To: design group
Subject: kick-off, Mars rover study prototype

Our planetary driving group has steering and hazard-avoidance software but no vehicle to try it on. We need a wheeled Mars rover study prototype, steered by radio from a remote computer. We will build one.

**Size and mass**
- With the wheels straight, at most 2.4 m long, 1.45 m wide and 2.2 m high, so that it passes our doors.
- 70 kg without instruments.
- It carries 10 kg of instruments on top, held by four M5 screws on a 150 mm square.

**Driving**
- 0.4 m/s on level ground.
- It climbs 15 degrees, and stands nose up or nose down on 20 degrees with the power off.
- 350 mm clear under the body, standing level.
- The front wheels stay on the ground with one 300 mm higher than the other.
- It can turn round about the middle of its rear axle, to leave a dead end.
- The wheels must not depend on air pressure.

**Looking ahead**
- A pulsed laser and a separate detector look at one patch of ground, 1.75 m ahead of the axis they sweep about.
- They sweep at least 75 degrees to each side, and one sweep takes 2 s at most.

**Power and safety**
- 24 V from batteries, for test runs of half an hour, mostly on the level.
- A stop button, or loss of the radio, halts every drive and the laser.

**Surroundings**
Sand, gravel and grass in dry weather. Dust is normal; rain is not.

**Making it**
Our workshop machines, folds sheet and welds aluminium. It has no budget for moulds or dies, and two technicians will assemble the vehicle. Cost matters moderately: this is a middle-priced project, and buying standard parts is fine where it saves bench time.

The designer's answer:

**What the slope asks**

The 70 kg target looks hard from the start. Four geared drives, batteries and gyros push my tally towards 80 kg, so I size everything for 90.5 kg with instruments.

On 15 degrees each of four driven wheels of 250 mm radius needs 90.5 × 9.81 × sin 15° × 0.25 / 4 = 14.4 N m. Standing on 20 degrees takes 19 N m. The rear wheels carry rather more than half the weight, about 240 N each.

An 80 W, 24 V gearmotor with an 8:1 head gives 1.8 N m rated and 6.4 N m stalled. A 20:1 worm set that passes on about 47% turns this into 16.8 and 60 N m. At 380 rpm idle the wheel turns at 19 rpm, or 0.50 m/s.

A coaxial planetary drive would waste less. But the motor alone is 185 mm long, and pointing inward from both front legs it would leave at most 430 mm between them. Worm boxes, with their motors pointing rearward, leave about 670 mm for rocks.

The two-start worm leads at atan(4/24) = 9.5°. At a friction of 0.16 that is close to the angle at which it would lock, so it can't be relied on to hold the vehicle. Each motor therefore has a spring-applied brake good for 48 N m at the wheel.

**An axle that swivels whole**

To turn about the rear axle's middle, the front wheels must stand at 90 degrees. Skid steering drags the wheels sideways: at a friction of 0.6 that is 144 N on a 240 N wheel, more side load than I want on a springy one. Separate kingpins would need two more drives on a vehicle that is already too heavy.

So the whole front axle swivels under the boom, 110 degrees each way, steered by the difference between its two wheel speeds. There is no steering motor. A 10-bit encoder reads the angle, and one post stops both ways. At full swing on level ground the wheels still clear the box by more than 150 mm.

The axle also rolls 20 degrees each way on a 16 mm pin. With the wheels 1,110 mm apart, that gives 1,110 × sin 20° = 380 mm between them. I arch the axle so that the underside of its crown is 665 mm up.

If both front motors stalled at their full torque and the tread gripped, they would pull 2 × 240 N at the ground. The steering shaft runs in two 6005 bearings 80 mm apart, and the lower one would then take about 5.5 kN, within its static rating of roughly 6.5 kN.

Two cranked boom members carry this head. The rails are 35 × 25 × 3 tube, 870 mm above the ground. One wheel's full pull would put 240 × 0.87 = 209 N m into each rail, or 72 MPa. Weight would bring it to an estimated 98 MPa. 6061 yields at about 110 MPa beside a weld, and my working limit is 66.

A boom that breaks drops the mast with it, so all four motor drivers limit their current: with 98 − 72 = 26 MPa from weight, a stalled wheel may give 60 × (66 − 26) / 72 = 33 N m. A worm set passes on more once it has run in, so each gearbox runs in on the bench before its limit is set, by the torque measured at the wheel. With a 2 mm wall the rails would still reach 98 × 33 / 60 + 26 × 98 / 72 = 89 MPa.

**Springs across the box**

Coil springs outside the box would stand where the boom and rear struts swing. Torsion bars use the box's width instead. Four 14 mm hexagon bars of 42CrMo4 meet at an anchor plate in a 90 mm tunnel between two bulkheads.

A rear strut puts about 54 N m into its bar at rest: some 140 N of sprung load at 385 mm. Over 389 mm of free length that twists it 3.4 degrees. The strut moves 7 degrees up and 3 down, about 50 and 20 mm at the wheel, between polyurethane buffers. Jack screws set the ride height. Nothing but friction damps the motion, so the mast's sway at 0.5 m/s has to be measured, and dampers added if it blurs the readings.

**Wheels without air**

A solid rubber ring 165 mm wide and 30 mm thick weighs about 8 kg a wheel. I use sixteen oval hoops of 34 × 1 mm spring steel, riveted to a thin stainless band under a tread cap of 1.9 kg, cut from a bought turf tyre. Each hoop's ends lap under a nut at the hub. Its outer rivets sit in side tabs, so no hole lies where the strip bends most. I expect a sag of about 12 mm.

**Looking ahead**

I could turn only a mirror at the top, but the detector sits more than 600 mm lower and would need a second drive in step with it. Turning the whole mast keeps both on one patch. The mirror is at 1,948 mm, the detector's tilt screw at 1,344 mm.

A 12 V worm gearmotor drives the mast through a 1:1 toothed belt at 120°/s. The sweep is 84 degrees each way, with hard stops at 100. A Hall switch should trip between the two, but its magnets line up with it only at 105, so the trip point is to be tested.

**Making one**

With one vehicle to build, every shape comes from stock. The box is laser-cut, folded 5052 sheet, riveted. Hubs, housings and most brackets are milled or turned from 6061. The boom, struts and axle are sawn tube, TIG welded to machined ends. Hard-worked small parts are 7075; shafts are C45. The gyro's dome has to be spun over a turned former, outside like the laser cutting; nothing needs a mould or die. One gearbox housing serves all four corners, because both ends of its worm bore are alike.

I buy motors, worm sets, bearings, seals, gyros, radios, optics and two 12 V, 9 Ah batteries.

On boom and axle the cables run outside the tubes, where they can be reached. One harness follows each side of the boom to blocks on the deck. A slack loop then hangs from a gland beside the steering head to a clip on the axle's crown. It has to take both swivel and roll, which is to be tested over the full travel.

**Building and servicing it**

Box and tunnel come first, then drums, bars, boom and struts, then deck and front axle. Gearboxes are built and run in on the bench. Each ball bearing is pressed by one ring only and its other ring slides, so no press force goes through the balls. Wheels, trays, lid and mast follow. No group lifted in is as heavy as the filled box, so two technicians can manage. The leads under the lid have spare loops, so only the aerial's lead is unplugged before it lifts, and a socket on the rear wall charges the batteries with the lid on.

**What holds and what doesn't**

Size is met: 2,100 mm long, about 1,275 wide and 1,970 high with the wheels straight, against 2,400, 1,450 and 2,200. Mass is missed: my estimate is 80.5 kg against 70. Wheels with their shafts and worm wheels take 24.6 kg, the filled box 24.3. I find no cheap way to take out 10.5 kg, so I ask the driving group: can you work with 80.5 kg, or what may the rover leave off? The instrument fixing is met, with four M5 threads in two ribs under the lid; the lid under 10 kg is to be tested.

Speed is met on paper: 0.50 m/s unloaded, falling to 0.4 only when each wheel needs 12 N m. The 15 degree climb isn't shown: 14.4 N m against 16.8 leaves 2.4 N m a wheel for rolling resistance, 4.5% of its load. Firm ground may take all of that and soft sand takes more, so the drag and the motors' heating have to be measured. Twenty degrees is beyond the continuous rating. Parking there is met, 48 N m against 19.

Clearance under the box is met, just over 410 mm against 350 after the wheels sag. The gearboxes beside the wheels hang lower, the rear ones to about 150 mm. A plain sprung rod under the front axle hangs lower and gives way; it carries no sensor. The 300 mm difference is met with 380. Turning about the rear axle is met in travel on level ground, but steering by wheel speeds needs grip, so loose sand is to be tested. If the axle is also rolled to its stop, the raised wheel passes the box about 45 mm away at 90 degrees but only about 20 mm away near full swing, so the controller, which reads both angles, has to stop the swivel at 90 on such ground.

Range and sweep are met: 1.75 m on level ground, 84 degrees each way against 75, and 1.4 s a sweep, which leaves 0.6 of the 2 s for reversing. Two degrees of pitch moves the beam's spot by about 120 mm, and the software must allow for that from the vertical gyro.

Steering by radio is drawn, with receiver, transmitter and modems; the link to the remote computer is to be tested. The 24 V supply is met. Half an hour is to be tested: all drives at rated load draw about 13 A from 9 Ah, so it depends on mostly level running. The button and the controller both drop one relay line that enables the drives and laser; both ways of stopping are to be tested. The wheels hold no air, so that is met. Use in dust is to be tested: the front driver boards and the mast board are open and need covers or a coating, which aren't in the model yet; rain is excluded. Cost isn't shown: the parts list has to be priced before release.

Two margins are thin. With both front motors stalled at their limit of 33 N m a wheel, the boom's welds reach about 66 MPa, which is all of my working limit; a thicker boom would add to the missed mass. At 90 degrees of swivel the same pull loads the boom sideways, which has to be worked out before release. The 33 N m is still nearly twice the rated torque, but leaves less for getting out of soft sand. Across a 20 degree slope I estimate 780 MPa in a hoop against a limit of 840. Both need a load test before rough ground, the hoop's a rolling one, since every turn bends it.

The model that follows has no saving of mass. I hold its release for the driving group's answer, which may change the parts we cut.

design.py (build123d, millimetres) builds the pieces and their assembly, and ends with product, the parts list, where each made piece names the folder of its shop programs. Its other words: bodies: what moves as one, the first standing still; joins: how the copies of a body hold; joints: a tree, each at 0 in the pose drawn; stops: copies that meet at the end of a range; loops: pins that close a linkage; couples: gears, screws, belts and cables; rolls: how it runs on the floor; cables: drawn only; order: each copy with the way it comes from, and how far; show: about six seconds of the product at work; along: threaded on before the wire is fixed; yearly: how many are made in a year; spec: the ratings, loads, sizes and flows of such a product; drives: what moves each axis; tools: tool points with their payload. Part 1 of 4:

FILE: design.py
"""Mars roving vehicle: four hoop wheels on worm drives, torsion-bar suspension, a swivelling arched axle and a laser mast."""
from collections import defaultdict
from math import acos, asin, atan2, cos, degrees, hypot, pi, radians, sin, sqrt, tan

from build123d import *


# ---------------------------------------------------------------- layout: x forward, y left, x = 0 at the side hubs
WHEEL_R = 250
PIVOT_Z = 585
STRUT_ANGLE, STRUT_Y = 41, 386
UPRIGHT_ANGLE, UPRIGHT_Y = 40, 340
RAIL_Z, RAIL_ANGLE, RAIL_L = 870, 19, 880
STEER_X, ROLL_Z = 1215, 735
LEG_Y, KNEE_Z, ARM_ANGLE, ARM_L = 415, 595, 20, 385
MAST_X, MAST_TOP = 1260, 1970
STEERED, SWEPT = 15, 70
STEER_LIMIT, ROLL_LIMIT, SWEEP_LIMIT, FEELER_LIMIT = 110, 20, 84, 55
STRUT_DROOP, STRUT_BUMP, BOOM_DROOP, BOOM_BUMP = 3, 7, 2, 5  # suspension travel
LOOK_AHEAD = 1750
SIDES = {"right": -1, "left": 1}
STRUT_L = (PIVOT_Z - WHEEL_R) / sin(radians(STRUT_ANGLE))
REAR_X = -STRUT_L * cos(radians(STRUT_ANGLE))
UPRIGHT_L = (RAIL_Z - PIVOT_Z) / sin(radians(UPRIGHT_ANGLE))
ELBOW_X = UPRIGHT_L * cos(radians(UPRIGHT_ANGLE))

X, Y, Z = Vector(1, 0, 0), Vector(0, 1, 0), Vector(0, 0, 1)
ON, UNDER = (Align.CENTER, Align.CENTER, Align.MIN), (Align.CENTER, Align.CENTER, Align.MAX)


def polar(r, angle):
    return r * cos(radians(angle)), r * sin(radians(angle))


def circle_of(r, count, start=0):
    return [polar(r, start + 360 * k / count) for k in range(count)]


def corners(dx, dy, x=0, y=0):
    return [(x + i * dx / 2, y + j * dy / 2) for i in (-1, 1) for j in (-1, 1)]


def pair(dx, dy=0, x=0, y=0):
    return [(x + i * dx / 2, y + i * dy / 2) for i in (-1, 1)]


def level(points, z):
    return [(x, y, z) for x, y in points]


# ---------------------------------------------------------------- standards and fits
PITCH = {3: 0.5, 4: 0.7, 5: 0.8, 6: 1, 8: 1.25, 10: 1.5, 12: 1.75, 16: 2}
CLEAR = {3: 3.4, 4: 4.5, 5: 5.5, 6: 6.6, 8: 9}
BEARINGS = {"6004": (20, 42, 12), "6005": (25, 47, 12), "6201": (12, 32, 10), "6805": (25, 37, 7)}
SLIP, RUN, TIGHT, LEAD_IN = 0.04, 0.06, 0.06, 0.5
K6, G6, N7, H7 = 0.01, 0.01, 0.015, 0.01  # a bearing's ring is tight (k6, N7) where the load turns about it, and slides (g6, H7) where it stands
BUSHED, END_FLOAT = 0.1, 0.2  # a journal's play in a bush that closes in when pressed; a shaft's play between its two bearings
SEATS = {size: (d - N7 if size == "6005" else d + H7, width) for size, (_, d, width) in BEARINGS.items()}
SHEET, RIVET_HOLE, PILOT, STANDOFF_D, STANDOFF_H, BOARD_T, BOARD_R = 1.5, 3.3, 3.2, 4.2, 10, 1.6, 3
CLINCH = {4: (5.4, 7.9), 5: (6.4, 8.7)}  # self-clinching nuts: hole, body
KEY, KEY_SEAT, KEYWAY_TO = 6, 3.5, 12.8  # DIN 6885 on a shaft of 20
SMALL_KEY, SMALL_KEY_SEAT, SMALL_KEYWAY_TO, SMALL_KEY_L = 3, 1.8, 6.4, 12  # DIN 6885 on a shaft of 10
SENSOR_SHAFT, SENSOR_FLAT, POT_HOLE = 6.35, 2.7, 10.3

# ---------------------------------------------------------------- wheel: z along the axle, 0 in the middle
CROWN_R, CROWN_ARC, SHOULDER_R, SHOULDER_ARC, CARCASS = 170, 20, 35, 80, 3
BLOCK_H, BLOCK_L, BLOCK_COUNT = 4, 23, 54
BLOCK_ROWS = [(-75, 22), (-51, 27), (-25.5, 27), (0, 27), (25.5, 27), (51, 27), (75, 22)]  # place along the crown, width
BAND_R, BAND_W, BAND_T, BAND_GAP = 241, 32, 0.5, 1  # rim band under the tread
HOOPS, HOOP_W, STRIP, HOOP_FLAT, LAP_GAP = 16, 34, 1, 24, 0.02
TAB_ANGLE, TAB_W, TAB_L, TAB_HOLE = 6.5, 12, 12, 3.1
TAB_R = sqrt((BAND_R - BAND_T) ** 2 - (TAB_L / 2) ** 2)
NUT_FLATS, NUT_FLANGE, NUT_H, NUT_BOSS, NUT_PILOT, NUT_PILOT_L = 25, 2.5, 5, 9, 7, 1.8
HUB_R, HUB_W, RING_BORE, DISC_T, TOOTH_H = 100, 36, 195, 2.5, 4
PILOT_RELIEF = 7.5  # a countersink in the ring, under each nut's pilot
HOOP_H = polar(TAB_R, TAB_ANGLE)[0] + polar(TAB_L / 2, TAB_ANGLE)[1] - HUB_R
DISC_HOLE, DISC_HOLES = 42, circle_of(64, 6)
HUB_D, HUB_CORE, HUB_LOBE, HUB_PILOT = 56, 36, 12, 32
HUB_SCREWS = circle_of((HUB_D - HUB_LOBE) / 2, 3)

# ---------------------------------------------------------------- drive: z outward from the leg's inner face, y up the leg
WHEEL_AT, SHAFT_D, AXLE_THREAD, THICK_WASHER = 155, 20, 23, 6
MODULE, WORM_STARTS, WORM_TEETH, WORM_D, WORM_L, FACE_W, BACKLASH = 2, 2, 40, 24, 40, 18, 0.2  # worm set 20:1
WORM_TIP, WORM_ROOT = WORM_D + 2 * MODULE, WORM_D - 2.5 * MODULE
LEAD = pi * MODULE * WORM_STARTS
WORM_X = (WORM_D + MODULE * WORM_TEETH) / 2
CASE_D, CASE_T, CASE_HALF, CASE_FLOOR, CAVITY_D = 104, 44, 44, 10, 88
SPIGOT_D, SEAL_D, SEAL_BORE, SEAL_W, SEAL_AT, SEAL_RING_L, SPACER_D = 52, 35, 25, 7, 8, 17, 28
SEAL_RING_AT = BEARINGS["6004"][2] - CASE_FLOOR
COVER_T, COVER_SCREWS = 5, circle_of(48, 3, 60)
END_SCREWS, END_SPIGOT, END_CAP_T = pair(32, 32), 3 - END_FLOAT / 2, 4
WORM_SHOULDER, WORM_END, STUB_D = 31, 64, 10
COUPLING_AT, COUPLING_L, COUPLING_D, COUPLING_KEYS = 50, 32, 20, (7, 25)
MOUNT_H, EAR_T, MOTOR_PILOT, MOTOR_SCREWS, MOUNT_SEAT = 44, 7, 25, pair(0, 60), 22
FOOT_D, FOOT_T, FOOT_NECK, PLUG_L, FOOT_SCREWS = 84, 15, 58, 12, circle_of(34, 4, 45)
TUBE, WALL, UPRIGHT_WALL = 30, 3, 2  # walls
GEAR_KEY, HUB_KEY, GEAR_BOSS, GEAR_BOSS_D, GEAR_HUB, GEAR_RIM, GEAR_WEB = 20, 32, 3, 26, 32, 69, 5
INNER_BEARING_AT = -CASE_T / 2 - FACE_W / 2 - GEAR_BOSS - 12
HUB_FROM, HUB_TO = WHEEL_AT - HUB_W / 2 - DISC_T, WHEEL_AT + HUB_W / 2 + DISC_T

# ---------------------------------------------------------------- payload box
BOX_L, BOX_W, BOX_Z, BOX_TOP, FLANGE, SKIN = 760, 590, 430, 690, 22, 1.2
FLOOR_Z, LID_Z = BOX_Z + SKIN, BOX_TOP - SHEET
BOX_MID, SEAM = (FLOOR_Z + LID_Z) / 2, 13
FLOOR_RIVETS, END_RIVETS, BULKHEAD_RIVETS = range(-345, 346, 115), (-90, 0, 90), (-200, 0, 200)
SIDE_SCREWS, LIP_SCREWS, TUNNEL_SCREWS = (-340, -130, 130, 340), (-150, 0, 150), (-25, 25)  # the lid's screws along each flange
PORTS, PORT_Z, GLAND_HOLE, GROMMET_HOLE, GROMMET_BORE = (152, 182), 475, 16.3, 24, 4
TUNNEL = 90  # between the two bulkheads
LID_SCREWS = [(x, s * (BOX_W / 2 - SEAM)) for x in SIDE_SCREWS for s in (-1, 1)]
LID_SCREWS += [(e * x, y) for x, along in ((BOX_L / 2 - SEAM, LIP_SCREWS), (TUNNEL / 2 + SEAM, TUNNEL_SCREWS)) for y in along for e in (-1, 1)]
PAYLOAD_AT, PAYLOAD_PITCH = (-212.5, 100), 150  # four M5 threads for instruments, in two ribs under the lid
RIB_L, RIB_RIVETS = 288, (-132, -105, 105, 132)
BULKHEAD_WINDOWS, WINDOW_D = (-215, -98, 98, 215), 100
TRAY_X, TRAY_L, TRAY_W, TRAY_H, HAT_FOOT = 213, 210, 470, 16, 20
TRAY_SCREWS = corners(TRAY_L + 22, TRAY_W - 80)
BATTERY, BATTERY_Y, BATTERY_POLE, STRAP_W = (65, 151, 95), 155, (22, 62), 40  # 12 V 9 Ah
STRAP_SPLAY, PAD, PAD_SQUEEZED = 35, (56, 140, 6), 4
STRAP_SCREWS = pair(BATTERY[0] + 2 * STRAP_SPLAY + 26)
SHELF_L, SHELF_W, SHELF_Y, SHELF_Z, SHELF_DROP, SHELF_LIP, SHELF_SLOPE = 135, 320, -133, 680, 195, 85, 56
SHELF_RIVETS = (-110, 0, 110)
CLEAT_Y = {s: SHELF_Y + s * (SHELF_W / 2 - SHEET) for s in (-1, 1)}
CLEAT_RIVET = SEAM - BOX_W / 2 - CLEAT_Y[-1]
AERIAL_AT, AERIAL_BASE, AERIAL_TOP = (-445, -145), 125, 1480
RECEIVER_AT, WHIP_TOP = (145, -5), 1180
STAND_L, STAND_H, STANDS = 180, 22, {"vertical": (5, 150), "directional": (5, -165)}
STAND_SCREWS, GYRO_SCREWS = corners(STAND_L + 22, STAND_L - 16), pair(70)  # a stand straddles both bulkheads, and its screws clear their flanges
DOME_D, DOME_H, DOME_RIM, DOME_T, DOME_RING_T, DOME_SCREWS = 140, 105, 172, 0.8, 3, circle_of(79.5, 3, 90)
STOP_AT, KEY_SWITCH_AT, PANEL_HOLE = (240, 90), (335, 90), 22.3
ISOLATOR_AT, CHARGE_AT = (-45, 560), (-45, 505)  # on the rear wall, in the shelf's shade
PATCH = [(-311, 534), (-256, 534), (-256, 480), (-208, 480), (-168, 520), (-204, 550), (-204, 593), (-232, 593), (-232, 558), (-311, 558)]
BLANK, BLANKS = (48, 50), corners(76, 105, -268, 585)
UNITS = {  # bought cases: length, width, height, and the distance of their two M4 holes
    "Contactor": (60, 45, 55, 40), "Fuse block": (130, 50, 30, 84), "Converter": (74, 60, 28, 54),
    "Transmitter": (200, 130, 16, 160), "Receiver": (50, 50, 100, 30), "Radio modem": (60, 70, 35, 36),
    "Terminal block": (150, 26, 48, 60), "Connector block": (56, 36, 84, 36), "Pulser supply": (70, 40, 30, 50),
    "End switch": (30, 12, 18, 18),
}
POWER_UNITS = {"Contactor": (-65, 36), "Fuse block": (36, 36), "Converter": (0, -40)}  # on the front tray
TRANSMITTER_AT, MODEM_Y, MODEM_Z = (-200, -150), (-120, -210), 550
LID_PORTS = [*STANDS.values(), (RECEIVER_AT[0] + 50, RECEIVER_AT[1]), (TRANSMITTER_AT[0], -50)]
REAR_PORTS = pair(-30, 0, -165, 480)
BOARDS = {"Driver board": (120, 60), "Controller board": (170, 120), "Mast board": (120, 120), "Detector board": (44, 58)}
BOARD_HOLES = {name: corners(l - 10, w - 10) for name, (l, w) in BOARDS.items()}
BOARD_HOLES["Controller board"] += pair(0, BOARDS["Controller board"][1] - 10)
SOCKETS = {  # keyed sockets on the boards; those of a board that take the same plug have the same pin-out
    "Driver board": {"supply": (52, 0), "motor": (19, 0), "brake and tachometer": (-18, -24), "signal": (-54, 0)},
    "Controller board": {"supply": (77, -40), "contactor": (78, -22), "start key": (78, 4), "stop button": (78, 22), "receiver": (78, 40), "directional gyro": (60, -25), "vertical gyro": (60, 25),
                         "boom": (45, 53), "left driver": (-62, 53), "right driver": (-62, -53), "transmitter": (13, -53), "command modem": (-78, -20), "telemetry modem": (-78, -38)},
    "Mast board": {"supply": (-53, -38), "motor": (-53, -20), "sensor": (-53, -4), "end switch": (52, -22), "laser": (-20, 53), "detector": (36, 53)},
    "Detector board": {"supply": (-15, 0), "photodiode": (15, 0)},
}
DRIVER_Y = 170
TRAY_BOARDS = [("Driver board", -DRIVER_Y), ("Controller board", 0), ("Driver board", DRIVER_Y)]  # on the rear tray
TRAY_WINDOWS = {0: 86, 100: 66, DRIVER_Y: 28}  # y and width, between the rows of standoffs

# ---------------------------------------------------------------- suspension: stations along y, from the middle
DRUM_D, DRUM_T, DRUM_BOSS, DRUM_SCREWS = 155, 12, 44, corners(TUNNEL + 2 * SEAM + 2, 60)
PIVOT_D, PIVOT_BORE, PIVOT_END, COLLAR_D, COLLAR_T = 30, 24, 413, 35, 3
PIVOT_HUB_D, PIVOT_HUB_L, PIVOT_FLAT, PIVOT_HUB_HOLE, PIVOT_SCREWS = 84, 42, 35, 18, circle_of(33, 4, 45)
BUSH_D, BUSH_L, BUSH_RIM, BUSH_FLANGE = 35, 15, 42, 2
CLIP_AT, CLIP_GROOVE, CLIP_T = 409.2, 28.6, 1.5  # DIN 471 for a shaft of 30
CAP_T, CAP_H, CAP_BOSS, END_DISC_T, END_DISC_SCREWS = 11, 21, 50, 2, pair(36)
CAP_AT = STRUT_Y + PIVOT_HUB_L / 2
HEX, HEX_HOLE, JOURNAL_D, BAR_FROM = 14, 14.2, 13, 1  # torsion bars
BAR_DROP, CRANK_T, ROLLER_D, ROLLER_W = 125, 6, 16, 11
CRANK_R = BAR_DROP / cos(radians(UPRIGHT_ANGLE))
LEVER_AT, LEVER_T, LEVER_W, LEVER_BOSS, LEVER_BOSS_L = 301, 10, 36, 26, 14
OVAL_T, OVAL_BOSS, OVAL_SCREWS = 6, 34, pair(56)
BUMPER_R, BUMPER_W, BUMPER_L = 64, 26, 30
POST_FOOT, POST_NECK, POST_D, POST_THREAD, POST_RELIEF = 24, 18, 14, DRUM_T - 0.5, 2.7
BUMPER_OFF = degrees(asin((TUBE + BUMPER_W) / 2 / BUMPER_R))
BUMPERS = [polar(BUMPER_R, 180 + STRUT_ANGLE - STRUT_BUMP - BUMPER_OFF), polar(BUMPER_R, 180 + STRUT_ANGLE + STRUT_DROOP + BUMPER_OFF)]
POST_HOLES = [(s * x, y) for x, y in BUMPERS for s in (-1, 1)]  # one drum serves left and right
POST_L = STRUT_Y + TUBE / 2 - BOX_W / 2 - DRUM_T
ANCHOR_T, ANCHOR_H, ANCHOR_ARM, ANCHOR_ARM_T, NOSE_R, NOSE_SEAT, NOSE_SEAT_D = 20, 152, 50, 15, 8, 6, 11
ANCHOR_CORNER, ANCHOR_SLOT, ANCHOR_WINDOW = 35, (100, 40), (76, 48, 9)
ANCHOR_Z, ANCHOR_SCREWS = PIVOT_Z - BAR_DROP / 2, pair(0, 64)
JACK_T, JACK_SCREWS = 12, corners(ANCHOR_T + ANCHOR_ARM_T, BAR_DROP - 2 * ANCHOR_ARM)

# ---------------------------------------------------------------- boom, deck and steering head: x from the steering axis
UPRIGHT_W, RAIL_W, RAIL_H, ELBOW = 40, 25, 35, (38, 60, 5)
RAIL_BOLTS, RAIL_SLEEVE, RAIL_TIES = (RAIL_L - 200, RAIL_L - 25), 10, (300, 390, 480)
RAIL_CLAMPS, RAIL_CLAMP_L, UPRIGHT_TIES = (55, 210), 60, (250, 350)
DECK_T, CHIN_T = 6, 4
DECK_Z, CHIN_Z = RAIL_Z + RAIL_H / 2, RAIL_Z - RAIL_H / 2 - CHIN_T
DECK_TOP = DECK_Z + DECK_T
DECK_BOLTS = [(ELBOW_X + ELBOW[2] + polar(d, RAIL_ANGLE)[0] - STEER_X, s * (UPRIGHT_Y - polar(d, RAIL_ANGLE)[1])) for d in RAIL_BOLTS for s in (-1, 1)]
DECK_HALF = [(110, 40), (40, 60), (-20, 145), (-255, 145), (-300, 56), (-478, 56)]
CHIN_HALF, CHIN_EAR = [(48, 42), (-248, 140)], [(82, 125), (82, 162), (38, 162), (0, 58)]
DECK_WINDOWS = [(-165, 130, 180), (-285, 76, 76), (-352, 40, 40), (-415, 70, 70)]  # x, length, width
BUNDLE_D, BUNDLE_AT, BUNDLE_GLAND, BUNDLE_CLIP, BUNDLE_REACH = 16, (60, 140), 25, (16, -52), 15  # the steering loop's gland and clip
HEAD_D, HEAD_Z, HEAD_L, HEAD_FLANGE, HEAD_FLANGE_T, HEAD_SCREWS = 56, CHIN_Z - 12.5, 92, 84, 6, circle_of(35, 4, 45)
STEER_D, STEER_FLANGE, STEER_FLANGE_T, STEER_PILOT, YOKE_SCREWS = 25, 54, 8, 16, circle_of(21, 4, 45)
GEAR_TEETH, PINION_TEETH, GEAR_T, PINION_HUB, GEAR_SCREWS = 80, 40, 6, 8, pair(0, 67)  # module 1
ENCODER_X, ENCODER_H, CARRIER_T = (GEAR_TEETH + PINION_TEETH) / 2, 37, 4
ENCODER_SCREWS = pair(0, 64)
STEER_THREAD, STEER_BORE, STEER_BORE_L = 24, 12, 110
STOP_R, STOP_D, STOP_THREAD = 75, 18, 15  # steering stop
YOKE_L, YOKE_W, YOKE_GAP, YOKE_THROAT, YOKE_TOP = 64, 50, 40.2, 40, 56
ROLL_D, ROLL_BUSH, ROLL_HEAD, CROWN_T, CROWN_DROP = 16, 20, 12, 36, 70
ROLL_NECK, ROLL_THREAD, ROLL_PROUD = 12, 13.5, 0.5
CROWN_TOP = YOKE_THROAT * cos(radians(ROLL_LIMIT)) - YOKE_W / 2 * sin(radians(ROLL_LIMIT))
ROD_D, ROD_WALL, ROD_L, ROD_LEAN, ROD_SOCKET = 18, 1.5, 505, 9, 30
SPRING_D, SPRING_WIRE, SPRING_COILS, SPRING_FREE = 14.8, 2.5, 47, 65  # the rod hangs on it
ROD_BORE, SPRING_L = ROD_D - 2 * ROD_WALL, SPRING_FREE + 2 * ROD_SOCKET
ROLL_POT_X, ROLL_BRACKET_SCREWS = -58, pair(32, 0, 0, -52)
GUSSET_T, GUSSET_LEG = 3, 72
PLATE_AT, PLATE_L, PLATE_H, PLATE_T, PLATE_SCREWS = 165, 145, 72, 2, pair(100, 0, 0, 51)
DECK_UNITS = {"Terminal block": (-125, -114), "Connector block": (-65, 118)}

# ---------------------------------------------------------------- mast: x from the mast's axis
MAST_POST, MOTOR_POST, MAST_PLATE_T, MOTOR_PLATE_T = 80, 35, 4, 3
MAST_POSTS, MAST_MOTOR_X = corners(287, 84, -244.5), -475
MOTOR_POSTS, MAST_MOTOR_SCREWS, MAST_POT = corners(96, 84, 10), pair(30), (24, 32)
FRAME_Z, FRAME_H, FRAME_W, BAR_T, TOP_T = DECK_TOP + MAST_POST + MAST_PLATE_T, 310, 50, 10, 12
FRAME_HEEL, FRAME_NECK, FRAME_FRONT, CHEEK_T = -310, -155, -94, 2
WEB_X, WEB_H, WEB_HOLE, WEB_HOLES = FRAME_FRONT - BAR_T / 2, FRAME_H - BAR_T - TOP_T, 32, range(48, 241, 48)
WEB_SCREWS, WEB_DOWELS, DOWEL_D, DOWEL_L = pair(0, 20, WEB_X), pair(0, 38, WEB_X), 4, 16
DOWEL_DEPTH, DOWEL_SLOT = DOWEL_L / 2 + 1, (DOWEL_D + SLIP, DOWEL_D + 2)  # the slot: across and along the line of the two dowels
FOOT_WINDOW, PLATE_WINDOW = (-188, 150, 24), (-352, 66, 56)  # x, length, width
MAST_FLOAT = 0.5  # the upper bearing's room along its seat
SOLE_SCREWS = [(-280, 0), *pair(0, 28, -65)]
CHEEK_SCREWS = {"foot": [(-265, 6), (-135, 6)], "web": [(WEB_X, 82), (WEB_X, 226)], "top": [(-143, FRAME_H - 6), (-115, FRAME_H - 6)]}
CHEEK_HOLES, MAST_BOARD_AT = [(-176, 82, 110), (-147, 208, 40)], (-170, 80)
SPINDLE_D, SPINDLE_BORE, SPINDLE_SEAT, SPINDLE_Z, SPINDLE_TOP = 28, 16, 25, FRAME_Z - 26, 1335
PULLEY_D, PULLEY_HUB, BELT_W, BELT_T, BELT_TAKE_UP = 39, 9, 6, 1, 8
MAGNET_Z, MAGNET_T, MAGNETS, END_SWITCH_X = FRAME_Z + 20, 2, (75, 285), -22
SWEEP_STOP, LUG_R, LUG_D, LUG_L, PIN_L, PIN_Z = 100, 25, 6, 22, 20, FRAME_Z + FRAME_H - TOP_T - 6
STOP_PINS = [s * (180 - SWEEP_STOP - degrees(asin((LUG_D + DOWEL_D) / 2 / LUG_R))) for s in (-1, 1)]
MAST_D, MAST_WALL, TUBE_Z, TUBE_TOP, TUBE_SCREWS, LEAD_HOLE_Z = 30, 2.5, 1290, 1895, (1302, 1324), 1415
CLAMP_Z, CLAMP_T, CLAMP_BACK, CLAMP_W, TILT_X, LUG_W, CLAMP_SCREWS = 1338, 12, 26, 44, 36, 10, pair(28)
DETECTOR, DETECTOR_AT, LENS_D = (42, 70, 40), 22, 26
DETECTOR_TILT = degrees(atan2(CLAMP_Z + CLAMP_T / 2, LOOK_AHEAD - TILT_X))
CASES = {"Detector case": (64, 82, 34), "Supply case": (110, 68, 50)}
CASE_WALL, CASE_SILL, LEAD_HOLE = 3, 8, 8
CASE_LEADS = {"Detector case": 13, "Supply case": 25}
CASE_SCREWS = {name: pair(l - 10, w - 10) for name, (l, w, h) in CASES.items()}
SUPPLY_X, TONGUE_T, TONGUE_SCREWS, SUPPLY_SCREWS = -210, 4, pair(0, 20, -129), pair(24, 0, -186)
MIRROR_HEAD, MIRROR_HEAD_H, MIRROR_SLOT, MIRROR_Z, PULSER_RIM = 38, 97, 24, 1948, 3
MIRROR_TILT = (90 - degrees(atan2(MIRROR_Z, LOOK_AHEAD))) / 2
HOLDER, MIRROR = (30, 12), (28, 22, 3)


# ================================================================ features that many pieces share
def outline(points, plane=Plane.XY, r=0):
    """A polygon on a plane, its corners rounded by r."""
    turn = sum(a[0] * b[1] - a[1] * b[0] for a, b in zip(points, points[1:] + points[:1]))
    with BuildSketch(plane) as sketch:
        Polygon(*(points if turn > 0 else points[::-1]), align=None)
        if r:
            fillet(sketch.vertices(), r)
    return sketch.sketch


def half_section(*points):
    """The half section (diameter, z) of a round piece; a third number chamfers that corner."""
    flat, drawn = [Vector(p[0] / 2, p[1]) for p in points], []
    for k, (p, v) in enumerate(zip(points, flat)):
        drawn += [v + (flat[n % len(flat)] - v).normalized() * p[2] for n in (k - 1, k + 1)] if len(p) > 2 else [v]
    return outline([(v.X, v.Y) for v in drawn], Plane.XZ)


def bent(points, t, plane=Plane.XZ, inside=1):
    """The edge view of a strip, t thick to the left of the points, bent with an inside radius of so many thicknesses."""
    line, radii = [Vector(p) for p in points], (inside * t, inside * t + t)
    left = [Z.cross(b - a).normalized() for a, b in zip(line, line[1:])]
    other = [p + (m + n) * (t / (1 + m.dot(n))) for p, m, n in zip(line, left[:1] + left, left + left[-1:])]
    with BuildSketch(plane) as sketch:
        Polygon(*line, *other[::-1], align=None)
        for p, q, m, n in zip(line[1:], other[1:], left, left[1:]):
            for corner, r in zip((p, q), radii[::-1] if m.cross(n).Z > 0 else radii):
                fillet(sketch.vertices().sort_by_distance(corner)[0], r)
    return sketch.sketch


def hat(length, height, splay=0):
    """The edge view of a hat section that stands on z = 0."""
    half = [(length / 2 - SHEET, height - SHEET), (length / 2 - SHEET + splay, 0), (length / 2 + splay + HAT_FOOT, 0)]
    return bent([(-x, z) for x, z in half[::-1]] + half, SHEET)


def channel(width, plane):
    """The edge view of a panel on z = 0 with a flange at each end."""
    return bent([(-width / 2, FLANGE), (-width / 2, 0), (width / 2, 0), (width / 2, FLANGE)], SHEET, plane)


def link(r0, r1, length, plane=Plane.XY):
    """Two eyes, length apart along x, and the flanks between them."""
    flank = degrees(acos((r0 - r1) / length))
    (x0, y0), (x1, y1) = polar(r0, flank), polar(r1, flank)
    with BuildSketch(plane) as sketch:
        with BuildLine():
            ThreePointArc((x0, y0), (-r0, 0), (x0, -y0))
            Line((x0, -y0), (length + x1, -y1))
            ThreePointArc((length + x1, -y1), (length + r1, 0), (length + x1, y1))
            Line((length + x1, y1), (x0, y0))
        make_face()
    return sketch.sketch


def hexagon(flats, z=0, turn=0):
    return outline(circle_of(flats / sqrt(3), 6, turn), Plane.XY.offset(z))


def involute_gear(module, teeth, backlash, plane=Plane.XY, shift=0):
    """The outline of a 20 degree involute gear, with a tooth on +x; shift moves the teeth outward, their tips by half a module at most."""
    pitch_r, pressure = module * teeth / 2, radians(20)
    base_r, root_r, tip_r = pitch_r * cos(pressure), pitch_r + shift - 1.25 * module, pitch_r + module + min(shift, module / 2)

    def half_tooth(r):
        roll = acos(min(base_r / r, 1))
        return degrees(pi / (2 * teeth) + (shift * tan(pressure) - backlash / 2) / pitch_r + tan(pressure) - pressure - tan(roll) + roll)

    edges = []
    for k in range(teeth):
        at = 360 * k / teeth
        rise, fall = ([polar(r, at + way * half_tooth(r)) for r in (root_r, (root_r + tip_r) / 2 - module / 8, tip_r)] for way in (-1, 1))
        following = polar(root_r, at + 360 / teeth - half_tooth(root_r))
        edges += [Edge.make_three_point_arc(*rise), Edge.make_line(rise[2], fall[2]), Edge.make_three_point_arc(*fall[::-1]), Edge.make_line(fall[0], following)]
    return plane * Face(Wire(edges))


def holes(d, depth, out, mouths):
    """Plain holes that go in at the mouths of a face which looks along out."""
    with Locations(*[Plane(p, z_dir=out).location for p in mouths]):
        Cylinder(d / 2, depth, align=UNDER, mode=Mode.SUBTRACT)


def tapped(d, depth, out, mouths):
    """Blind threads, drilled three pitches deeper than they are tapped."""
    holes(d, depth, out, mouths)
    holes(round(d - PITCH[d], 1), depth + 3 * PITCH[d], out, mouths)


def mitred_tube(w, h, start, end, start_mitre=0, end_mitre=0, wall=WALL):
    """A rectangular tube along x, w wide in the plane of its mitres."""
    a, b = (w / 2 * tan(radians(m)) for m in (start_mitre, end_mitre))
    extrude(outline([(start - a, -w / 2), (end - b, -w / 2), (end + b, w / 2), (start + a, w / 2)]), h / 2, both=True)
    Box(3 * end, w - 2 * wall, h - 2 * wall, mode=Mode.SUBTRACT)


def keyway(width=KEY, to=KEYWAY_TO):
    extrude(outline([(0, -width / 2), (to, -width / 2), (to, width / 2), (0, width / 2)]), HUB_W, both=True, mode=Mode.SUBTRACT)


def slot(length, width, plane=Plane.XY):
    """A hole drawn out along x or y, or a round one."""
    with BuildSketch(plane) as sketch:
        if length == width:
            Circle(width / 2)
        else:
            SlotOverall(max(length, width), min(length, width), rotation=90 * (width > length))
    return sketch.sketch


def window(x, length, width, depth):
    extrude(slot(length, width, Plane((x, 0, 0), X, Z)), depth, mode=Mode.SUBTRACT)


def small_key_seat(z):
    extrude(slot(SMALL_KEY_L, SMALL_KEY, Plane((STUB_D / 2 - SMALL_KEY_SEAT, 0, z), Z, X)), SMALL_KEY, mode=Mode.SUBTRACT)


def shaft_flat(x, start, end):
    with Locations((x + 5, 0, start)):
        Box(10, 20, end - start, align=ON, mode=Mode.SUBTRACT)


def unit_screws(name, x=0, y=0):
    return pair(UNITS[name][3], 0, x, y)


# ================================================================ wheels
def on_tread(along, depth=0):
    """Radius, z and slope of the carcass, so far along it from the middle and so deep under its skin."""
    crown = min(abs(along), CROWN_R * radians(CROWN_ARC))
    turned = degrees(crown / CROWN_R)
    slope = turned + degrees((abs(along) - crown) / SHOULDER_R)
    spot = Vector(WHEEL_R - BLOCK_H - CROWN_R, 0) + Vector(polar(CROWN_R - SHOULDER_R, turned)) + Vector(polar(SHOULDER_R - depth, slope))
    return (spot.X, spot.Y, slope) if along >= 0 else (spot.X, -spot.Y, -slope)


def make_tread():
    """The cap of a turf tyre, with seven staggered rows of blocks."""
    # the wheel is drawn round; under its load it flattens by about 12
    crown = CROWN_R * radians(CROWN_ARC)
    edge = crown + SHOULDER_R * radians(SHOULDER_ARC - CROWN_ARC)
    land, groove = BAND_W / 2 + 1, 4
    pitch, blocks = 360 / BLOCK_COUNT, []
    for row, (along, width) in enumerate(BLOCK_ROWS):
        r, z, slope = on_tread(along, 0.3 - BLOCK_H)
        out = polar(1, slope)
        half = [(BLOCK_L / 2, 4.5 - width / 2), (BLOCK_L / 2, width / 2 - 4.5), (0, width / 2)]
        top = outline(half + [(-u, -v) for u, v in half], Plane((r, 0, z), Y, (out[0], 0, out[1])))
        block = extrude(top, -BLOCK_H - (1.9 if abs(along) > crown else 1.3))
        blocks += [Rot(0, 0, k * pitch) * block for k in ((0, 1) if row % 2 else (0.5,))]
    with BuildPart() as sector:
        with BuildSketch(Plane.XZ):
            with BuildLine():
                ThreePointArc(*[on_tread(a)[:2] for a in (-crown, 0, crown)])
                for s in (-1, 1):
                    for depth in (0, CARCASS):
                        ThreePointArc(*[on_tread(s * a, depth)[:2] for a in (crown, (crown + edge) / 2, edge)])
                    Line(on_tread(s * edge)[:2], on_tread(s * edge, CARCASS)[:2])
                    ThreePointArc(on_tread(s * crown, CARCASS)[:2], on_tread(s * crown * 0.75, CARCASS)[:2], (BAND_R, s * land))
                Polyline((BAND_R, -land), (BAND_R, -groove), (BAND_R + 2, -groove), (BAND_R + 2, groove), (BAND_R, groove), (BAND_R, land))  # room for the rivets
            make_face()
        revolve(axis=Axis.Z, revolution_arc=pitch)
        add(blocks)
        revolve(half_section((WHEEL_R, -HUB_R), (3 * WHEEL_R, -HUB_R), (3 * WHEEL_R, HUB_R), (WHEEL_R, HUB_R)), Axis.Z, pitch, mode=Mode.INTERSECT)
    skin = sector.faces()
    ends = [face for face in skin if face.geom_type == GeomType.PLANE and abs(face.normal_at().dot(face.center())) < 1e-4]
    return Solid(Shell([face.rotate(Axis.Z, k * pitch) for k in range(BLOCK_COUNT) for face in skin if face not in ends]))


def make_rim_band():
    """It has no weld: its ends butt on +x, over a hoop whose two tabs join them."""
    with BuildPart() as band:
        Cylinder(BAND_R, BAND_W)
        Cylinder(BAND_R - BAND_T, BAND_W, mode=Mode.SUBTRACT)
        with Locations((BAND_R, 0)):
            Box(4, BAND_GAP, BAND_W, mode=Mode.SUBTRACT)
        for s in (-1, 1):
            with PolarLocations(BAND_R, HOOPS, s * TAB_ANGLE):
                Cylinder(TAB_HOLE / 2, 4, rotation=(0, 90, 0), mode=Mode.SUBTRACT)
    return band.part


def tab_place(s):
    """On the outside of one of a hoop's tabs, at its rivet."""
    return Pos(0, 0, -HUB_R) * Rot(-s * TAB_ANGLE, 0, 0) * Pos(0, 0, TAB_R)


def make_hoop():
    """A spring strip rolled to an oval. Its ends lap on the hub at z = 0, under the nut; two tabs take the rim band, so that no hole lies where it bends."""
    tabs = [(tab_place(s) * Pos(0, e * TAB_L / 2)).position for s in (1, -1) for e in (1, -1)]
    with BuildPart() as hoop:
        with BuildSketch(Plane.XZ):
            with BuildLine():
                for s, low in ((-1, 0), (1, STRIP + LAP_GAP)):
                    x, r = s * HOOP_FLAT / 2, (HOOP_H - low) / 2
                    for inset in (0, STRIP):
                        ThreePointArc((x, low + inset), (x + s * (r - inset), low + r), (x, HOOP_H - inset))
                    Polyline((x, low), (-x, low), (-x, low + STRIP), (x, low + STRIP))
                for inset in (0, STRIP):
                    Line((-HOOP_FLAT / 2, HOOP_H - inset), (HOOP_FLAT / 2, HOOP_H - inset))
            make_face()
        extrude(amount=HOOP_W / 2, both=True)
        extrude(bent([(p.Y, p.Z) for p in tabs], STRIP, Plane.YZ, inside=4), TAB_W / 2, both=True)
        fillet(hoop.edges().filter_by(Axis.Z).filter_by(lambda edge: abs(abs(edge.center().X) - TAB_W / 2) < 0.01), 3.5)
        holes(NUT_PILOT + 0.2, 3 * STRIP, -Z, [(0, 0, 0)])
        with Locations(tab_place(-1), tab_place(1)):
            Cylinder(TAB_HOLE / 2, 3 * STRIP, mode=Mode.SUBTRACT)
    return hoop.part


def hoop_nut_section():
    return half_section((0, -NUT_PILOT_L), (NUT_PILOT, -NUT_PILOT_L, 0.3), (NUT_PILOT, 0), (NUT_FLATS + 4, 0), (NUT_FLATS + 4, NUT_FLANGE), (NUT_BOSS, NUT_FLANGE),
                        (NUT_BOSS, NUT_H, LEAD_IN), (0, NUT_H))


def make_hoop_nut():
    """Its pilot pins both ends of a hoop, and its flange clamps their whole lap to the hub ring."""
    with BuildPart() as nut:
        extrude(hexagon(NUT_FLATS), NUT_H, both=True)
        revolve(hoop_nut_section(), Axis.Z, mode=Mode.INTERSECT)
        holes(4, NUT_H + NUT_PILOT_L, Z, [(0, 0, NUT_H)])
    return nut.part


def make_hub_ring():
    """Each hoop has a flat to sit on, relieved so that the nut seats on the hoop and never on its pilot; the screw comes from inside."""
    with BuildPart() as ring:
        with BuildSketch():
            RegularPolygon(HUB_R, HOOPS, major_radius=False)
            Circle(RING_BORE / 2, mode=Mode.SUBTRACT)
        extrude(amount=HUB_W / 2, both=True)
        with PolarLocations(HUB_R, HOOPS, 180 / HOOPS):
            Cylinder(CLEAR[4] / 2, 12, rotation=(0, 90, 0), mode=Mode.SUBTRACT)
            Cone(0, PILOT_RELIEF / 2, PILOT_RELIEF / 2, rotation=(0, 90, 0), align=UNDER, mode=Mode.SUBTRACT)
    return ring.part


def make_hub_disc():
    """Its notches keep the hoops square."""
    with BuildPart() as disc:
        with BuildSketch():
            Circle(HUB_R + TOOTH_H)
            with PolarLocations(HUB_R + TOOTH_H, HOOPS, 180 / HOOPS):
                Rectangle(2 * TOOTH_H, HOOP_W + 0.6, mode=Mode.SUBTRACT)
        extrude(amount=DISC_T)
        holes(DISC_HOLE, DISC_T, -Z, level(DISC_HOLES, 0))
        holes(HUB_PILOT + 0.2, DISC_T, -Z, [(0, 0, 0)])
        holes(CLEAR[5], DISC_T, -Z, level(HUB_SCREWS, 0))
    return disc.part


def make_wheel_hub():
    """A pilot and three screws for each disc; the keyway lies under a lobe."""
    face, end = HUB_W / 2, HUB_W / 2 + DISC_T
    with BuildPart() as hub:
        with BuildSketch() as plan:
            Circle(HUB_CORE / 2)
            with PolarLocations(HUB_D / 4, len(HUB_SCREWS)):
                SlotOverall(HUB_D / 2, HUB_LOBE)
            fillet(plan.vertices().filter_by(lambda v: hypot(v.X, v.Y) < HUB_CORE / 2 + 0.1), 7)
        extrude(amount=face, both=True)
        revolve(half_section((0, -end), (HUB_PILOT, -end, LEAD_IN), (HUB_PILOT, end, LEAD_IN), (0, end)), Axis.Z)
        holes(SHAFT_D, 2 * end, Z, [(0, 0, end)])
        for s in (-1, 1):
            lead_in(SHAFT_D, Z * s, (0, 0, s * end))
            tapped(5, 11, Z * s, level(HUB_SCREWS, s * face))
        keyway()
    return hub.part


# ================================================================ wheel drives
def worm_place(way):
    """The worm's axis in the housing, looking out of one end or the other."""
    return Pos(WORM_X, 0, -CASE_T / 2) * Rot(-90 * way, 0, 0)


def make_drive_housing():
    """Both ends of the worm's bore are alike, so one housing serves left and right."""
    seat, width = SEATS["6004"]
    with BuildPart() as housing:
        with BuildSketch() as plan:
            Circle(CASE_D / 2)
            Rectangle(WORM_X + CASE_T / 2, 2 * CASE_HALF, align=(Align.MIN, Align.CENTER))
            fillet(plan.vertices().filter_by(lambda v: v.X > WORM_X), 2)
            fillet(plan.vertices().filter_by(lambda v: 1 < v.X < WORM_X), 11)
        extrude(amount=-CASE_T)
        revolve(half_section((0, 0), (SPIGOT_D - RUN, 0), (SPIGOT_D - RUN, FOOT_T, LEAD_IN), (0, FOOT_T)), Axis.Z)
        revolve(half_section((0, -CASE_T), (CAVITY_D, -CASE_T), (CAVITY_D, -CASE_FLOOR), (seat, -CASE_FLOOR), (seat, width - CASE_FLOOR),
                             (SEAL_D, width - CASE_FLOOR), (SEAL_D, FOOT_T), (0, FOOT_T)), Axis.Z, mode=Mode.SUBTRACT)
        holes(SEATS["6201"][0], 2 * CASE_HALF, Y, [(WORM_X, CASE_HALF, -CASE_T / 2)])
        holes(6, CASE_FLOOR, Z, level(FOOT_SCREWS, 0))
        tapped(4, 9, -Z, level(COVER_SCREWS, -CASE_T))
        for way in (-1, 1):
            tapped(4, 9, Y * way, [(worm_place(way) * Pos(x, y, CASE_HALF)).position for x, y in END_SCREWS])
            lead_in(SEATS["6201"][0], Y * way, (WORM_X, way * CASE_HALF, -CASE_T / 2))
        for d, out, z in ((CAVITY_D, -Z, -CASE_T), (seat, -Z, -CASE_FLOOR), (SEAL_D, Z, FOOT_T)):
            lead_in(d, out, (0, 0, z))
    return housing.part


def lead_in(d, out, mouth):
    """The chamfer at the mouth of a bore."""
    with Locations(Plane(mouth, z_dir=out).location):
        Cone(d / 2, d / 2 + LEAD_IN, LEAD_IN, align=UNDER, mode=Mode.SUBTRACT)


def make_drive_cover():
    seat, width = SEATS["6004"]
    floor = INNER_BEARING_AT + CASE_T - END_FLOAT
    with BuildPart() as cover:
        revolve(half_section((0, -COVER_T), (CASE_D, -COVER_T, LEAD_IN), (CASE_D, 0), (CAVITY_D - SLIP, 0), (CAVITY_D - SLIP, 2.5, LEAD_IN), (seat + 10, 2.5),
                             (seat + 10, floor + width, LEAD_IN), (seat, floor + width, LEAD_IN), (seat, floor), (32, floor), (32, floor - 1), (0, floor - 1)), Axis.Z)
        holes(CLEAR[4], COVER_T, Z, level(COVER_SCREWS, 0))
    return cover.part


def end_spigot():
    """It centres in the worm's bore and takes the thrust of the outer ring there."""
    d = BEARINGS["6201"][1] - RUN
    revolve(half_section((0, 0), (d, 0), (d, -END_SPIGOT, LEAD_IN), (0, -END_SPIGOT)), Axis.Z)


def make_worm_cap():
    with BuildPart() as cap:
        with BuildSketch():
            RectangleRounded(CASE_T - 2, CASE_T - 2, 5)
        extrude(amount=END_CAP_T)
        end_spigot()
        holes(MOTOR_PILOT, 2, -Z, [(0, 0, -END_SPIGOT)])
        holes(CLEAR[4], END_CAP_T, -Z, level(END_SCREWS, 0))
    return cap.part


def make_motor_mount():
    with BuildPart() as mount:
        with BuildSketch():
            RectangleRounded(CASE_T, CASE_T, 5)
        extrude(amount=MOUNT_H)
        with BuildSketch(Plane.XY.offset(MOUNT_H)):
            RectangleRounded(CASE_T, 72, 14)
        extrude(amount=-EAR_T)
        end_spigot()
        holes(MOTOR_PILOT, MOUNT_H + END_SPIGOT, Z, [(0, 0, MOUNT_H)])
        lead_in(MOTOR_PILOT, Z, (0, 0, MOUNT_H))
        holes(CLEAR[4], MOUNT_H, Z, level(END_SCREWS, MOUNT_H))
        holes(8, MOUNT_H - MOUNT_SEAT, Z, level(END_SCREWS, MOUNT_H))
        holes(CLEAR[5], EAR_T, Z, level(MOTOR_SCREWS, MOUNT_H))
        holes(8, CASE_T / 2, X, [(CASE_T / 2, 0, COUPLING_AT - CASE_HALF + COUPLING_KEYS[1])])  # for the key to the coupling
    return mount.part


def make_worm():
    """Two starts, right hand, hardened and ground. A groove faces the wheel at z = 0."""
    seat, end, pitch = BEARINGS["6201"][0] + K6, WORM_SHOULDER + BEARINGS["6201"][2], LEAD / WORM_STARTS
    flank = [(d / 2, pitch / 4 + (d - WORM_D) / 2 * tan(radians(20))) for d in (WORM_ROOT, WORM_TIP + 1)]
    groove = outline(flank + [(r, -z) for r, z in flank[::-1]], Plane.XZ)
    one_turn = sweep(groove, Helix(LEAD, LEAD, WORM_D / 2), is_frenet=True)
    with BuildPart() as worm:
        revolve(half_section((0, -end), (seat, -end, LEAD_IN), (seat, -WORM_SHOULDER), (17, -WORM_SHOULDER), (17, -WORM_L / 2, LEAD_IN), (WORM_TIP, -WORM_L / 2, 3),
                             (WORM_TIP, WORM_L / 2, 3), (17, WORM_L / 2, LEAD_IN), (17, WORM_SHOULDER), (seat, WORM_SHOULDER), (seat, end + 1, LEAD_IN),
                             (STUB_D - SLIP, end + 1), (STUB_D - SLIP, WORM_END, LEAD_IN), (0, WORM_END)), Axis.Z)
        for k in range(-5, 4):
            add(Pos(0, 0, k * pitch) * one_turn, mode=Mode.SUBTRACT)
        small_key_seat(COUPLING_AT + COUPLING_KEYS[0])
    return worm.part


def make_worm_wheel():
    """Throated: toward both faces its teeth rise and wrap round the worm, which they touch along a line."""
    # the hobbed flanks are drawn through three sections
    face, wrap = FACE_W / 2, asin(FACE_W / WORM_TIP)
    rise, twist = WORM_TIP / 2 * (1 - cos(wrap)), degrees(wrap) * WORM_STARTS / WORM_TEETH
    with BuildPart() as wheel:
        loft([involute_gear(MODULE, WORM_TEETH, BACKLASH * (1 + abs(s)), Plane((0, 0, s * face), polar(1, s * twist), Z), abs(s) * rise) for s in (-1, 0, 1)])
        for s in (-1, 1):
            revolve(half_section((GEAR_HUB, s * GEAR_WEB / 2), (GEAR_RIM, s * GEAR_WEB / 2), (GEAR_RIM + 2 * rise, s * face), (GEAR_HUB, s * face)), Axis.Z, mode=Mode.SUBTRACT)
        with Locations((0, 0, -face)):
            Cylinder(GEAR_BOSS_D / 2, GEAR_BOSS, align=UNDER)
        holes(SHAFT_D, FACE_W + GEAR_BOSS, Z, [(0, 0, face)])
        for out, z in ((Z, face), (-Z, -face - GEAR_BOSS)):
            lead_in(SHAFT_D, out, (0, 0, z))
        keyway()
        holes(12, FACE_W, Z, level(circle_of((GEAR_HUB + GEAR_RIM) / 4, 6, 30), face))
    return wheel.part


def make_wheel_shaft():
    collar, seat_end, shoulder = -CASE_T / 2 + FACE_W / 2, SEAL_RING_AT + SEAL_RING_L - 1, HUB_TO - 3.5
    seat = SHAFT_D + K6
    with BuildPart() as shaft:
        revolve(half_section((0, INNER_BEARING_AT), (seat, INNER_BEARING_AT, LEAD_IN), (seat, collar), (24, collar), (24, -CASE_FLOOR), (seat, -CASE_FLOOR),
                             (seat, seat_end), (SHAFT_D - SLIP, seat_end + 1), (SHAFT_D - SLIP, shoulder, LEAD_IN), (9.4, shoulder), (9.4, shoulder + 3.5),
                             (12, shoulder + 3.5), (12, HUB_TO + AXLE_THREAD, 1.2), (0, HUB_TO + AXLE_THREAD)), Axis.Z)
        with BuildSketch(Plane.YZ.offset(SHAFT_D / 2 - KEY_SEAT)):
            for z, length in ((-(CASE_T + GEAR_BOSS) / 2, GEAR_KEY), (WHEEL_AT, HUB_KEY)):
                with Locations((0, z)):
                    SlotOverall(length, KEY, rotation=90)
        extrude(amount=KEY, mode=Mode.SUBTRACT)
    return shaft.part


def make_axle_spacer():
    """It carries the hub's thrust to the seal's ring, and so to the bearing."""
    start = SEAL_RING_AT + SEAL_RING_L
    with BuildPart() as spacer:
        revolve(half_section((SHAFT_D, start, 0.3), (SPACER_D, start, LEAD_IN), (SPACER_D, HUB_FROM, LEAD_IN), (SHAFT_D, HUB_FROM, 0.3)), Axis.Z)
    return spacer.part


def make_coupling():
    """Keyed to worm and motor, with a set screw on the motor's key. The worm slides in it, so that its thrust goes to its own bearings."""
    with BuildPart() as coupling:
        revolve(half_section((STUB_D, 0, LEAD_IN), (COUPLING_D, 0, LEAD_IN), (COUPLING_D, COUPLING_L, LEAD_IN), (STUB_D, COUPLING_L, LEAD_IN)), Axis.Z)
        keyway(SMALL_KEY, SMALL_KEYWAY_TO)
        holes(4, COUPLING_D / 2, X, [(COUPLING_D / 2, 0, COUPLING_KEYS[1])])
    return coupling.part


def make_drive_foot():
    """The eye at the end of a leg or strut; its plug goes into the tube."""
    plug = TUBE - 2 * WALL - 0.4
    with BuildPart() as foot:
        with BuildSketch() as plan:
            Circle(FOOT_D / 2)
            Rectangle(TUBE, FOOT_NECK, align=(Align.CENTER, Align.MIN))
            fillet(plan.vertices().filter_by(lambda v: 1 < v.Y < FOOT_NECK - 1), 10)
        extrude(amount=FOOT_T)
        with Locations((0, FOOT_NECK - 5, 0)):
            Box(TUBE, 10, TUBE, align=ON)
        with Locations((0, FOOT_NECK + PLUG_L / 2, TUBE / 2)):
            Box(plug, PLUG_L, plug)
        holes(SPIGOT_D, FOOT_T, -Z, [(0, 0, 0)])
        lead_in(SPIGOT_D, -Z, (0, 0, 0))
        holes(CLEAR[6], FOOT_T, -Z, level(FOOT_SCREWS, 0))
    return foot.part


def motor_face():
    """The pilot, shaft bore and two M5 holes that both gearmotors have."""
    Cylinder((MOTOR_PILOT - RUN) / 2, 2, align=UNDER)
    holes(STUB_D + RUN, 18, -Z, [(0, 0, -2)])
    holes(5, 12, -Z, level(MOTOR_SCREWS, 0))


def cover_screws(r, z):
    """The heads of the four screws of a motor's cover."""
    with Locations(*level(circle_of(r, 4, 45), z)):
        Cylinder(3.5, 2.5, align=ON)

def make_front_gearmotor():
    """Right-angle head, motor, and brake and tachometer under one cover."""
    with BuildPart() as can:
        revolve(half_section((0, 0), (64, 0), (64, 48), (78, 48, 2), (78, 165), (82, 165), (82, 185, 2), (50, 185), (50, 192), (66, 192), (66, 222, 3), (0, 222)), Axis.Z)
        cover_screws(24, 222)
    with BuildPart() as motor:
        revolve(half_section((0, 0), (72, 0, 1), (72, 88, 5), (0, 88)), Axis.Z)
        cover_screws(25, 88)
        add(Pos(0, 0, 50) * Rot(0, 90, 0) * can.part)
        motor_face()
    return motor.part


def make_rear_gearmotor():
    """Straight head, motor, and brake and tachometer under one cover."""
    with BuildPart() as motor:
        revolve(half_section((0, 0), (72, 0, 1), (72, 38, 1), (68, 38), (68, 135), (72, 135), (72, 152, 2), (44, 152), (44, 158), (56, 158), (56, 185, 3), (0, 185)), Axis.Z)
        cover_screws(19, 185)
        motor_face()
    return motor.part


def make_gearmotor_shaft():
    with BuildPart() as shaft:
        revolve(half_section((0, -21), (STUB_D, -21, 0.3), (STUB_D, 15, 0.3), (0, 15)), Axis.Z)
        small_key_seat(COUPLING_AT + COUPLING_KEYS[1] - CASE_HALF - MOUNT_H)
    return shaft.part


def make_output_shaft(d, start, end, flat, flat_from, flat_to):
    """The turning part of a bought motor or sensor."""
    with BuildPart() as shaft:
        revolve(half_section((0, start), (d, start, 0.3), (d, end, 0.3), (0, end)), Axis.Z)
        shaft_flat(flat, flat_from, flat_to)
    return shaft.part


# ================================================================ payload box
def make_box_shell():
    """Rear wall, floor and front wall in one, with a lip under the lid at each end."""
    half = [(BOX_L / 2, BOX_Z), (BOX_L / 2, LID_Z), (BOX_L / 2 - FLANGE, LID_Z)]
    seam = BOX_W / 2 - SEAM
    with BuildPart() as shell:
        extrude(bent([(-x, z) for x, z in half[::-1]] + half, SKIN), BOX_W / 2, both=True)
        with Locations(*level(pair(0, BOX_W), LID_Z - 2 * SHEET - 1)):
            Box(BOX_L, 2 * FLANGE + 2, 10, align=ON, mode=Mode.SUBTRACT)
        holes(RIVET_HOLE, SKIN, -Z, [(x, s * seam, BOX_Z) for x in FLOOR_RIVETS for s in (-1, 1)])
        for e in (-1, 1):
            holes(RIVET_HOLE, SKIN, X * e, [(e * BOX_L / 2, s * seam, BOX_MID + z) for z in END_RIVETS for s in (-1, 1)])
            holes(RIVET_HOLE, SKIN, -Z, [(e * (TUNNEL / 2 + SEAM), y, BOX_Z) for y in BULKHEAD_RIVETS])
            holes(CLEAR[4], SKIN, -Z, [(e * TRAY_X + x, y, BOX_Z) for x, y in TRAY_SCREWS])
            holes(CLINCH[4][0], SKIN, Z, [(e * (BOX_L / 2 - SEAM), y, LID_Z) for y in LIP_SCREWS])
        holes(RIVET_HOLE, SKIN, -X, [(-BOX_L / 2, SHELF_Y + y, SHELF_Z - SEAM) for y in SHELF_RIVETS] + [(-BOX_L / 2, CLEAT_Y[1] - CLEAT_RIVET, BOX_MID)])
        holes(CLEAR[4], SKIN, -X, [(-BOX_L / 2, y, z) for at in MODEM_Y for y, z in unit_screws("Radio modem", at, MODEM_Z)])
        holes(GLAND_HOLE, SKIN, -X, [(-BOX_L / 2, y, z) for y, z in REAR_PORTS])
        holes(PANEL_HOLE, SKIN, -X, [(-BOX_L / 2, y, z) for y, z in (ISOLATOR_AT, CHARGE_AT)])
    return shell.part


def make_box_side():
    length, height = BOX_L - 2 * SKIN, LID_Z - FLOOR_Z
    pivot, bar = PIVOT_Z - BOX_MID, PIVOT_Z - BAR_DROP - BOX_MID
    with BuildPart() as side:
        extrude(channel(length, Plane.XZ), height / 2 - 2 * SHEET - 1, both=True)
        extrude(channel(height, Plane.YZ), length / 2 - 2 * SHEET - 1, both=True)
        holes(RIVET_HOLE, SHEET, -Y, [(x, -height / 2, SEAM) for x in FLOOR_RIVETS])
        holes(CLINCH[4][0], SHEET, Y, [(x, height / 2, SEAM) for x in SIDE_SCREWS])
        for e in (-1, 1):
            holes(RIVET_HOLE, SHEET, X * e, [(e * length / 2, y, SEAM) for y in END_RIVETS])
        holes(PIVOT_BORE + 2, SHEET, -Z, [(0, pivot, 0)])
        holes(CLEAR[6], SHEET, -Z, [(x, pivot + y, 0) for x, y in DRUM_SCREWS])
        holes(OVAL_BOSS + 0.3, SHEET, -Z, [(0, bar, 0)])
        holes(CLEAR[5], SHEET, -Z, [(x, bar + y, 0) for x, y in OVAL_SCREWS])
        holes(GLAND_HOLE, SHEET, -Z, [(e * x, PORT_Z - BOX_MID, 0) for x in PORTS for e in (-1, 1)])  # for glands M16 x 1.5
    return side.part


def make_bulkhead():
    length, height = BOX_W - 2 * SHEET, LID_Z - FLOOR_Z
    with BuildPart() as bulkhead:
        extrude(channel(length, Plane.XZ), height / 2 - 2 * SHEET - 1, both=True)
        extrude(channel(height, Plane.YZ), length / 2 - FLANGE, both=True)
        holes(RIVET_HOLE, SHEET, -Y, [(x, -height / 2, SEAM) for x in BULKHEAD_RIVETS])
        holes(CLINCH[4][0], SHEET, Y, [(x, height / 2, SEAM) for x in TUNNEL_SCREWS])
        for e in (-1, 1):
            holes(CLEAR[6], SHEET, X * e, [(e * length / 2, PIVOT_Z - BOX_MID + y, x - TUNNEL / 2) for x, y in DRUM_SCREWS if x > 0])
        holes(CLEAR[8], SHEET, -Z, [(x, ANCHOR_Z - BOX_MID + y, 0) for x, y in ANCHOR_SCREWS + JACK_SCREWS])
        holes(WINDOW_D, SHEET, -Z, [(x, 0, 0) for x in BULKHEAD_WINDOWS])
    return bulkhead.part


def stand_screws():
    return [(x + v, y + u) for x, y in STANDS.values() for u, v in STAND_SCREWS]


def rib_rivets():
    return [point for x in RIB_RIVETS for point in pair(0, PAYLOAD_PITCH, PAYLOAD_AT[0] + x, PAYLOAD_AT[1])]


def make_lid():
    with BuildPart() as lid:
        with BuildSketch():
            RectangleRounded(BOX_L, BOX_W, 4)
        extrude(amount=SHEET)
        holes(CLEAR[4], SHEET, -Z, level(LID_SCREWS + unit_screws("Transmitter", *TRANSMITTER_AT) + unit_screws("Receiver", *RECEIVER_AT), 0))
        holes(CLINCH[4][0], SHEET, -Z, level(stand_screws(), 0))
        holes(CLEAR[5], SHEET, -Z, level(corners(PAYLOAD_PITCH, PAYLOAD_PITCH, *PAYLOAD_AT), 0))
        holes(RIVET_HOLE, SHEET, -Z, level(rib_rivets(), 0))
        holes(GROMMET_HOLE, SHEET, -Z, level(LID_PORTS, 0))
        holes(PANEL_HOLE, SHEET, -Z, level([STOP_AT, KEY_SWITCH_AT], 0))  # IEC 60947-5-1, 22 mm
    return lid.part


def make_lid_rib():
    """It takes the instruments' weight to the rear wall and the rear bulkhead. The lid is z = 0."""
    with BuildPart() as rib:
        extrude(bent([(-SEAM, FLANGE), (-SEAM, 0), (FLANGE - SEAM, 0)], SHEET, Plane.YZ), RIB_L / 2, both=True)
        holes(RIVET_HOLE, SHEET, -Z, [(x, 0, 0) for x in RIB_RIVETS])
        holes(CLINCH[5][0], SHEET, -Z, level(pair(PAYLOAD_PITCH), 0))
    return rib.part


def make_shelf():
    """It carries the aerial and shades the radio modems. Its top is z = 0, its back x = 0."""
    lip = polar(SHELF_LIP, -SHELF_SLOPE)
    with BuildPart() as shelf:
        extrude(bent([(SHELF_W / 2, -SHELF_DROP), (SHELF_W / 2, 0), (-SHELF_W / 2, 0), (-SHELF_W / 2, -SHELF_DROP)], SHEET, Plane.YZ.offset(-4)), 11 - SHELF_L)
        extrude(outline([(7 - SHELF_L, -12), (-10, -SHELF_DROP), (7 - SHELF_L, -SHELF_DROP)], Plane.XZ), SHELF_W, both=True, mode=Mode.SUBTRACT)
        extrude(bent([(0, -FLANGE), (0, 0), (-SHELF_L, 0), (lip[0] - SHELF_L, lip[1])], SHEET), SHELF_W / 2 - 4, both=True)
        holes(RIVET_HOLE, SHEET, X, [(0, y, -SEAM) for y in SHELF_RIVETS])
        holes(CLEAR[6], SHEET, Z, [(AERIAL_AT[0] + BOX_L / 2, AERIAL_AT[1] - SHELF_Y, 0)])
        holes(RIVET_HOLE, SHELF_W, Y, [(-SEAM, SHELF_W / 2, BOX_MID - SHELF_Z)])
    return shelf.part


def make_shelf_cleat():
    """It ties a cheek of the shelf to the rear wall, which is z = 0."""
    with BuildPart() as cleat:
        extrude(bent([(0, FLANGE), (0, 0), (FLANGE, 0)], SHEET), 15, both=True)
        holes(RIVET_HOLE, SHEET, -Z, [(CLEAT_RIVET, 0, 0)])
        holes(RIVET_HOLE, SHEET, -X, [(0, 0, SEAM)])
    return cleat.part


def make_power_tray():
    with BuildPart() as tray:
        extrude(hat(TRAY_L, TRAY_H), TRAY_W / 2, both=True)
        holes(PILOT, SHEET, -Z, level(TRAY_SCREWS, 0))
        holes(PILOT, SHEET, Z, [(x, s * BATTERY_Y, TRAY_H) for x, _ in STRAP_SCREWS for s in (-1, 1)])
        holes(CLEAR[4], SHEET, Z, level([p for name, at in POWER_UNITS.items() for p in unit_screws(name, *at)], TRAY_H))
    return tray.part


def make_board_tray():
    with BuildPart() as tray:
        extrude(hat(TRAY_L, TRAY_H), TRAY_W / 2, both=True)
        holes(PILOT, SHEET, -Z, level(TRAY_SCREWS, 0))
        holes(STANDOFF_D, SHEET, Z, [(x, at + y, TRAY_H) for name, at in TRAY_BOARDS for x, y in BOARD_HOLES[name]])
        with BuildSketch():
            for y, width in TRAY_WINDOWS.items():
                with Locations((0, -y), (0, y)):
                    RectangleRounded(TRAY_L - 34, width, 10)
        extrude(amount=TRAY_H, mode=Mode.SUBTRACT)
    return tray.part
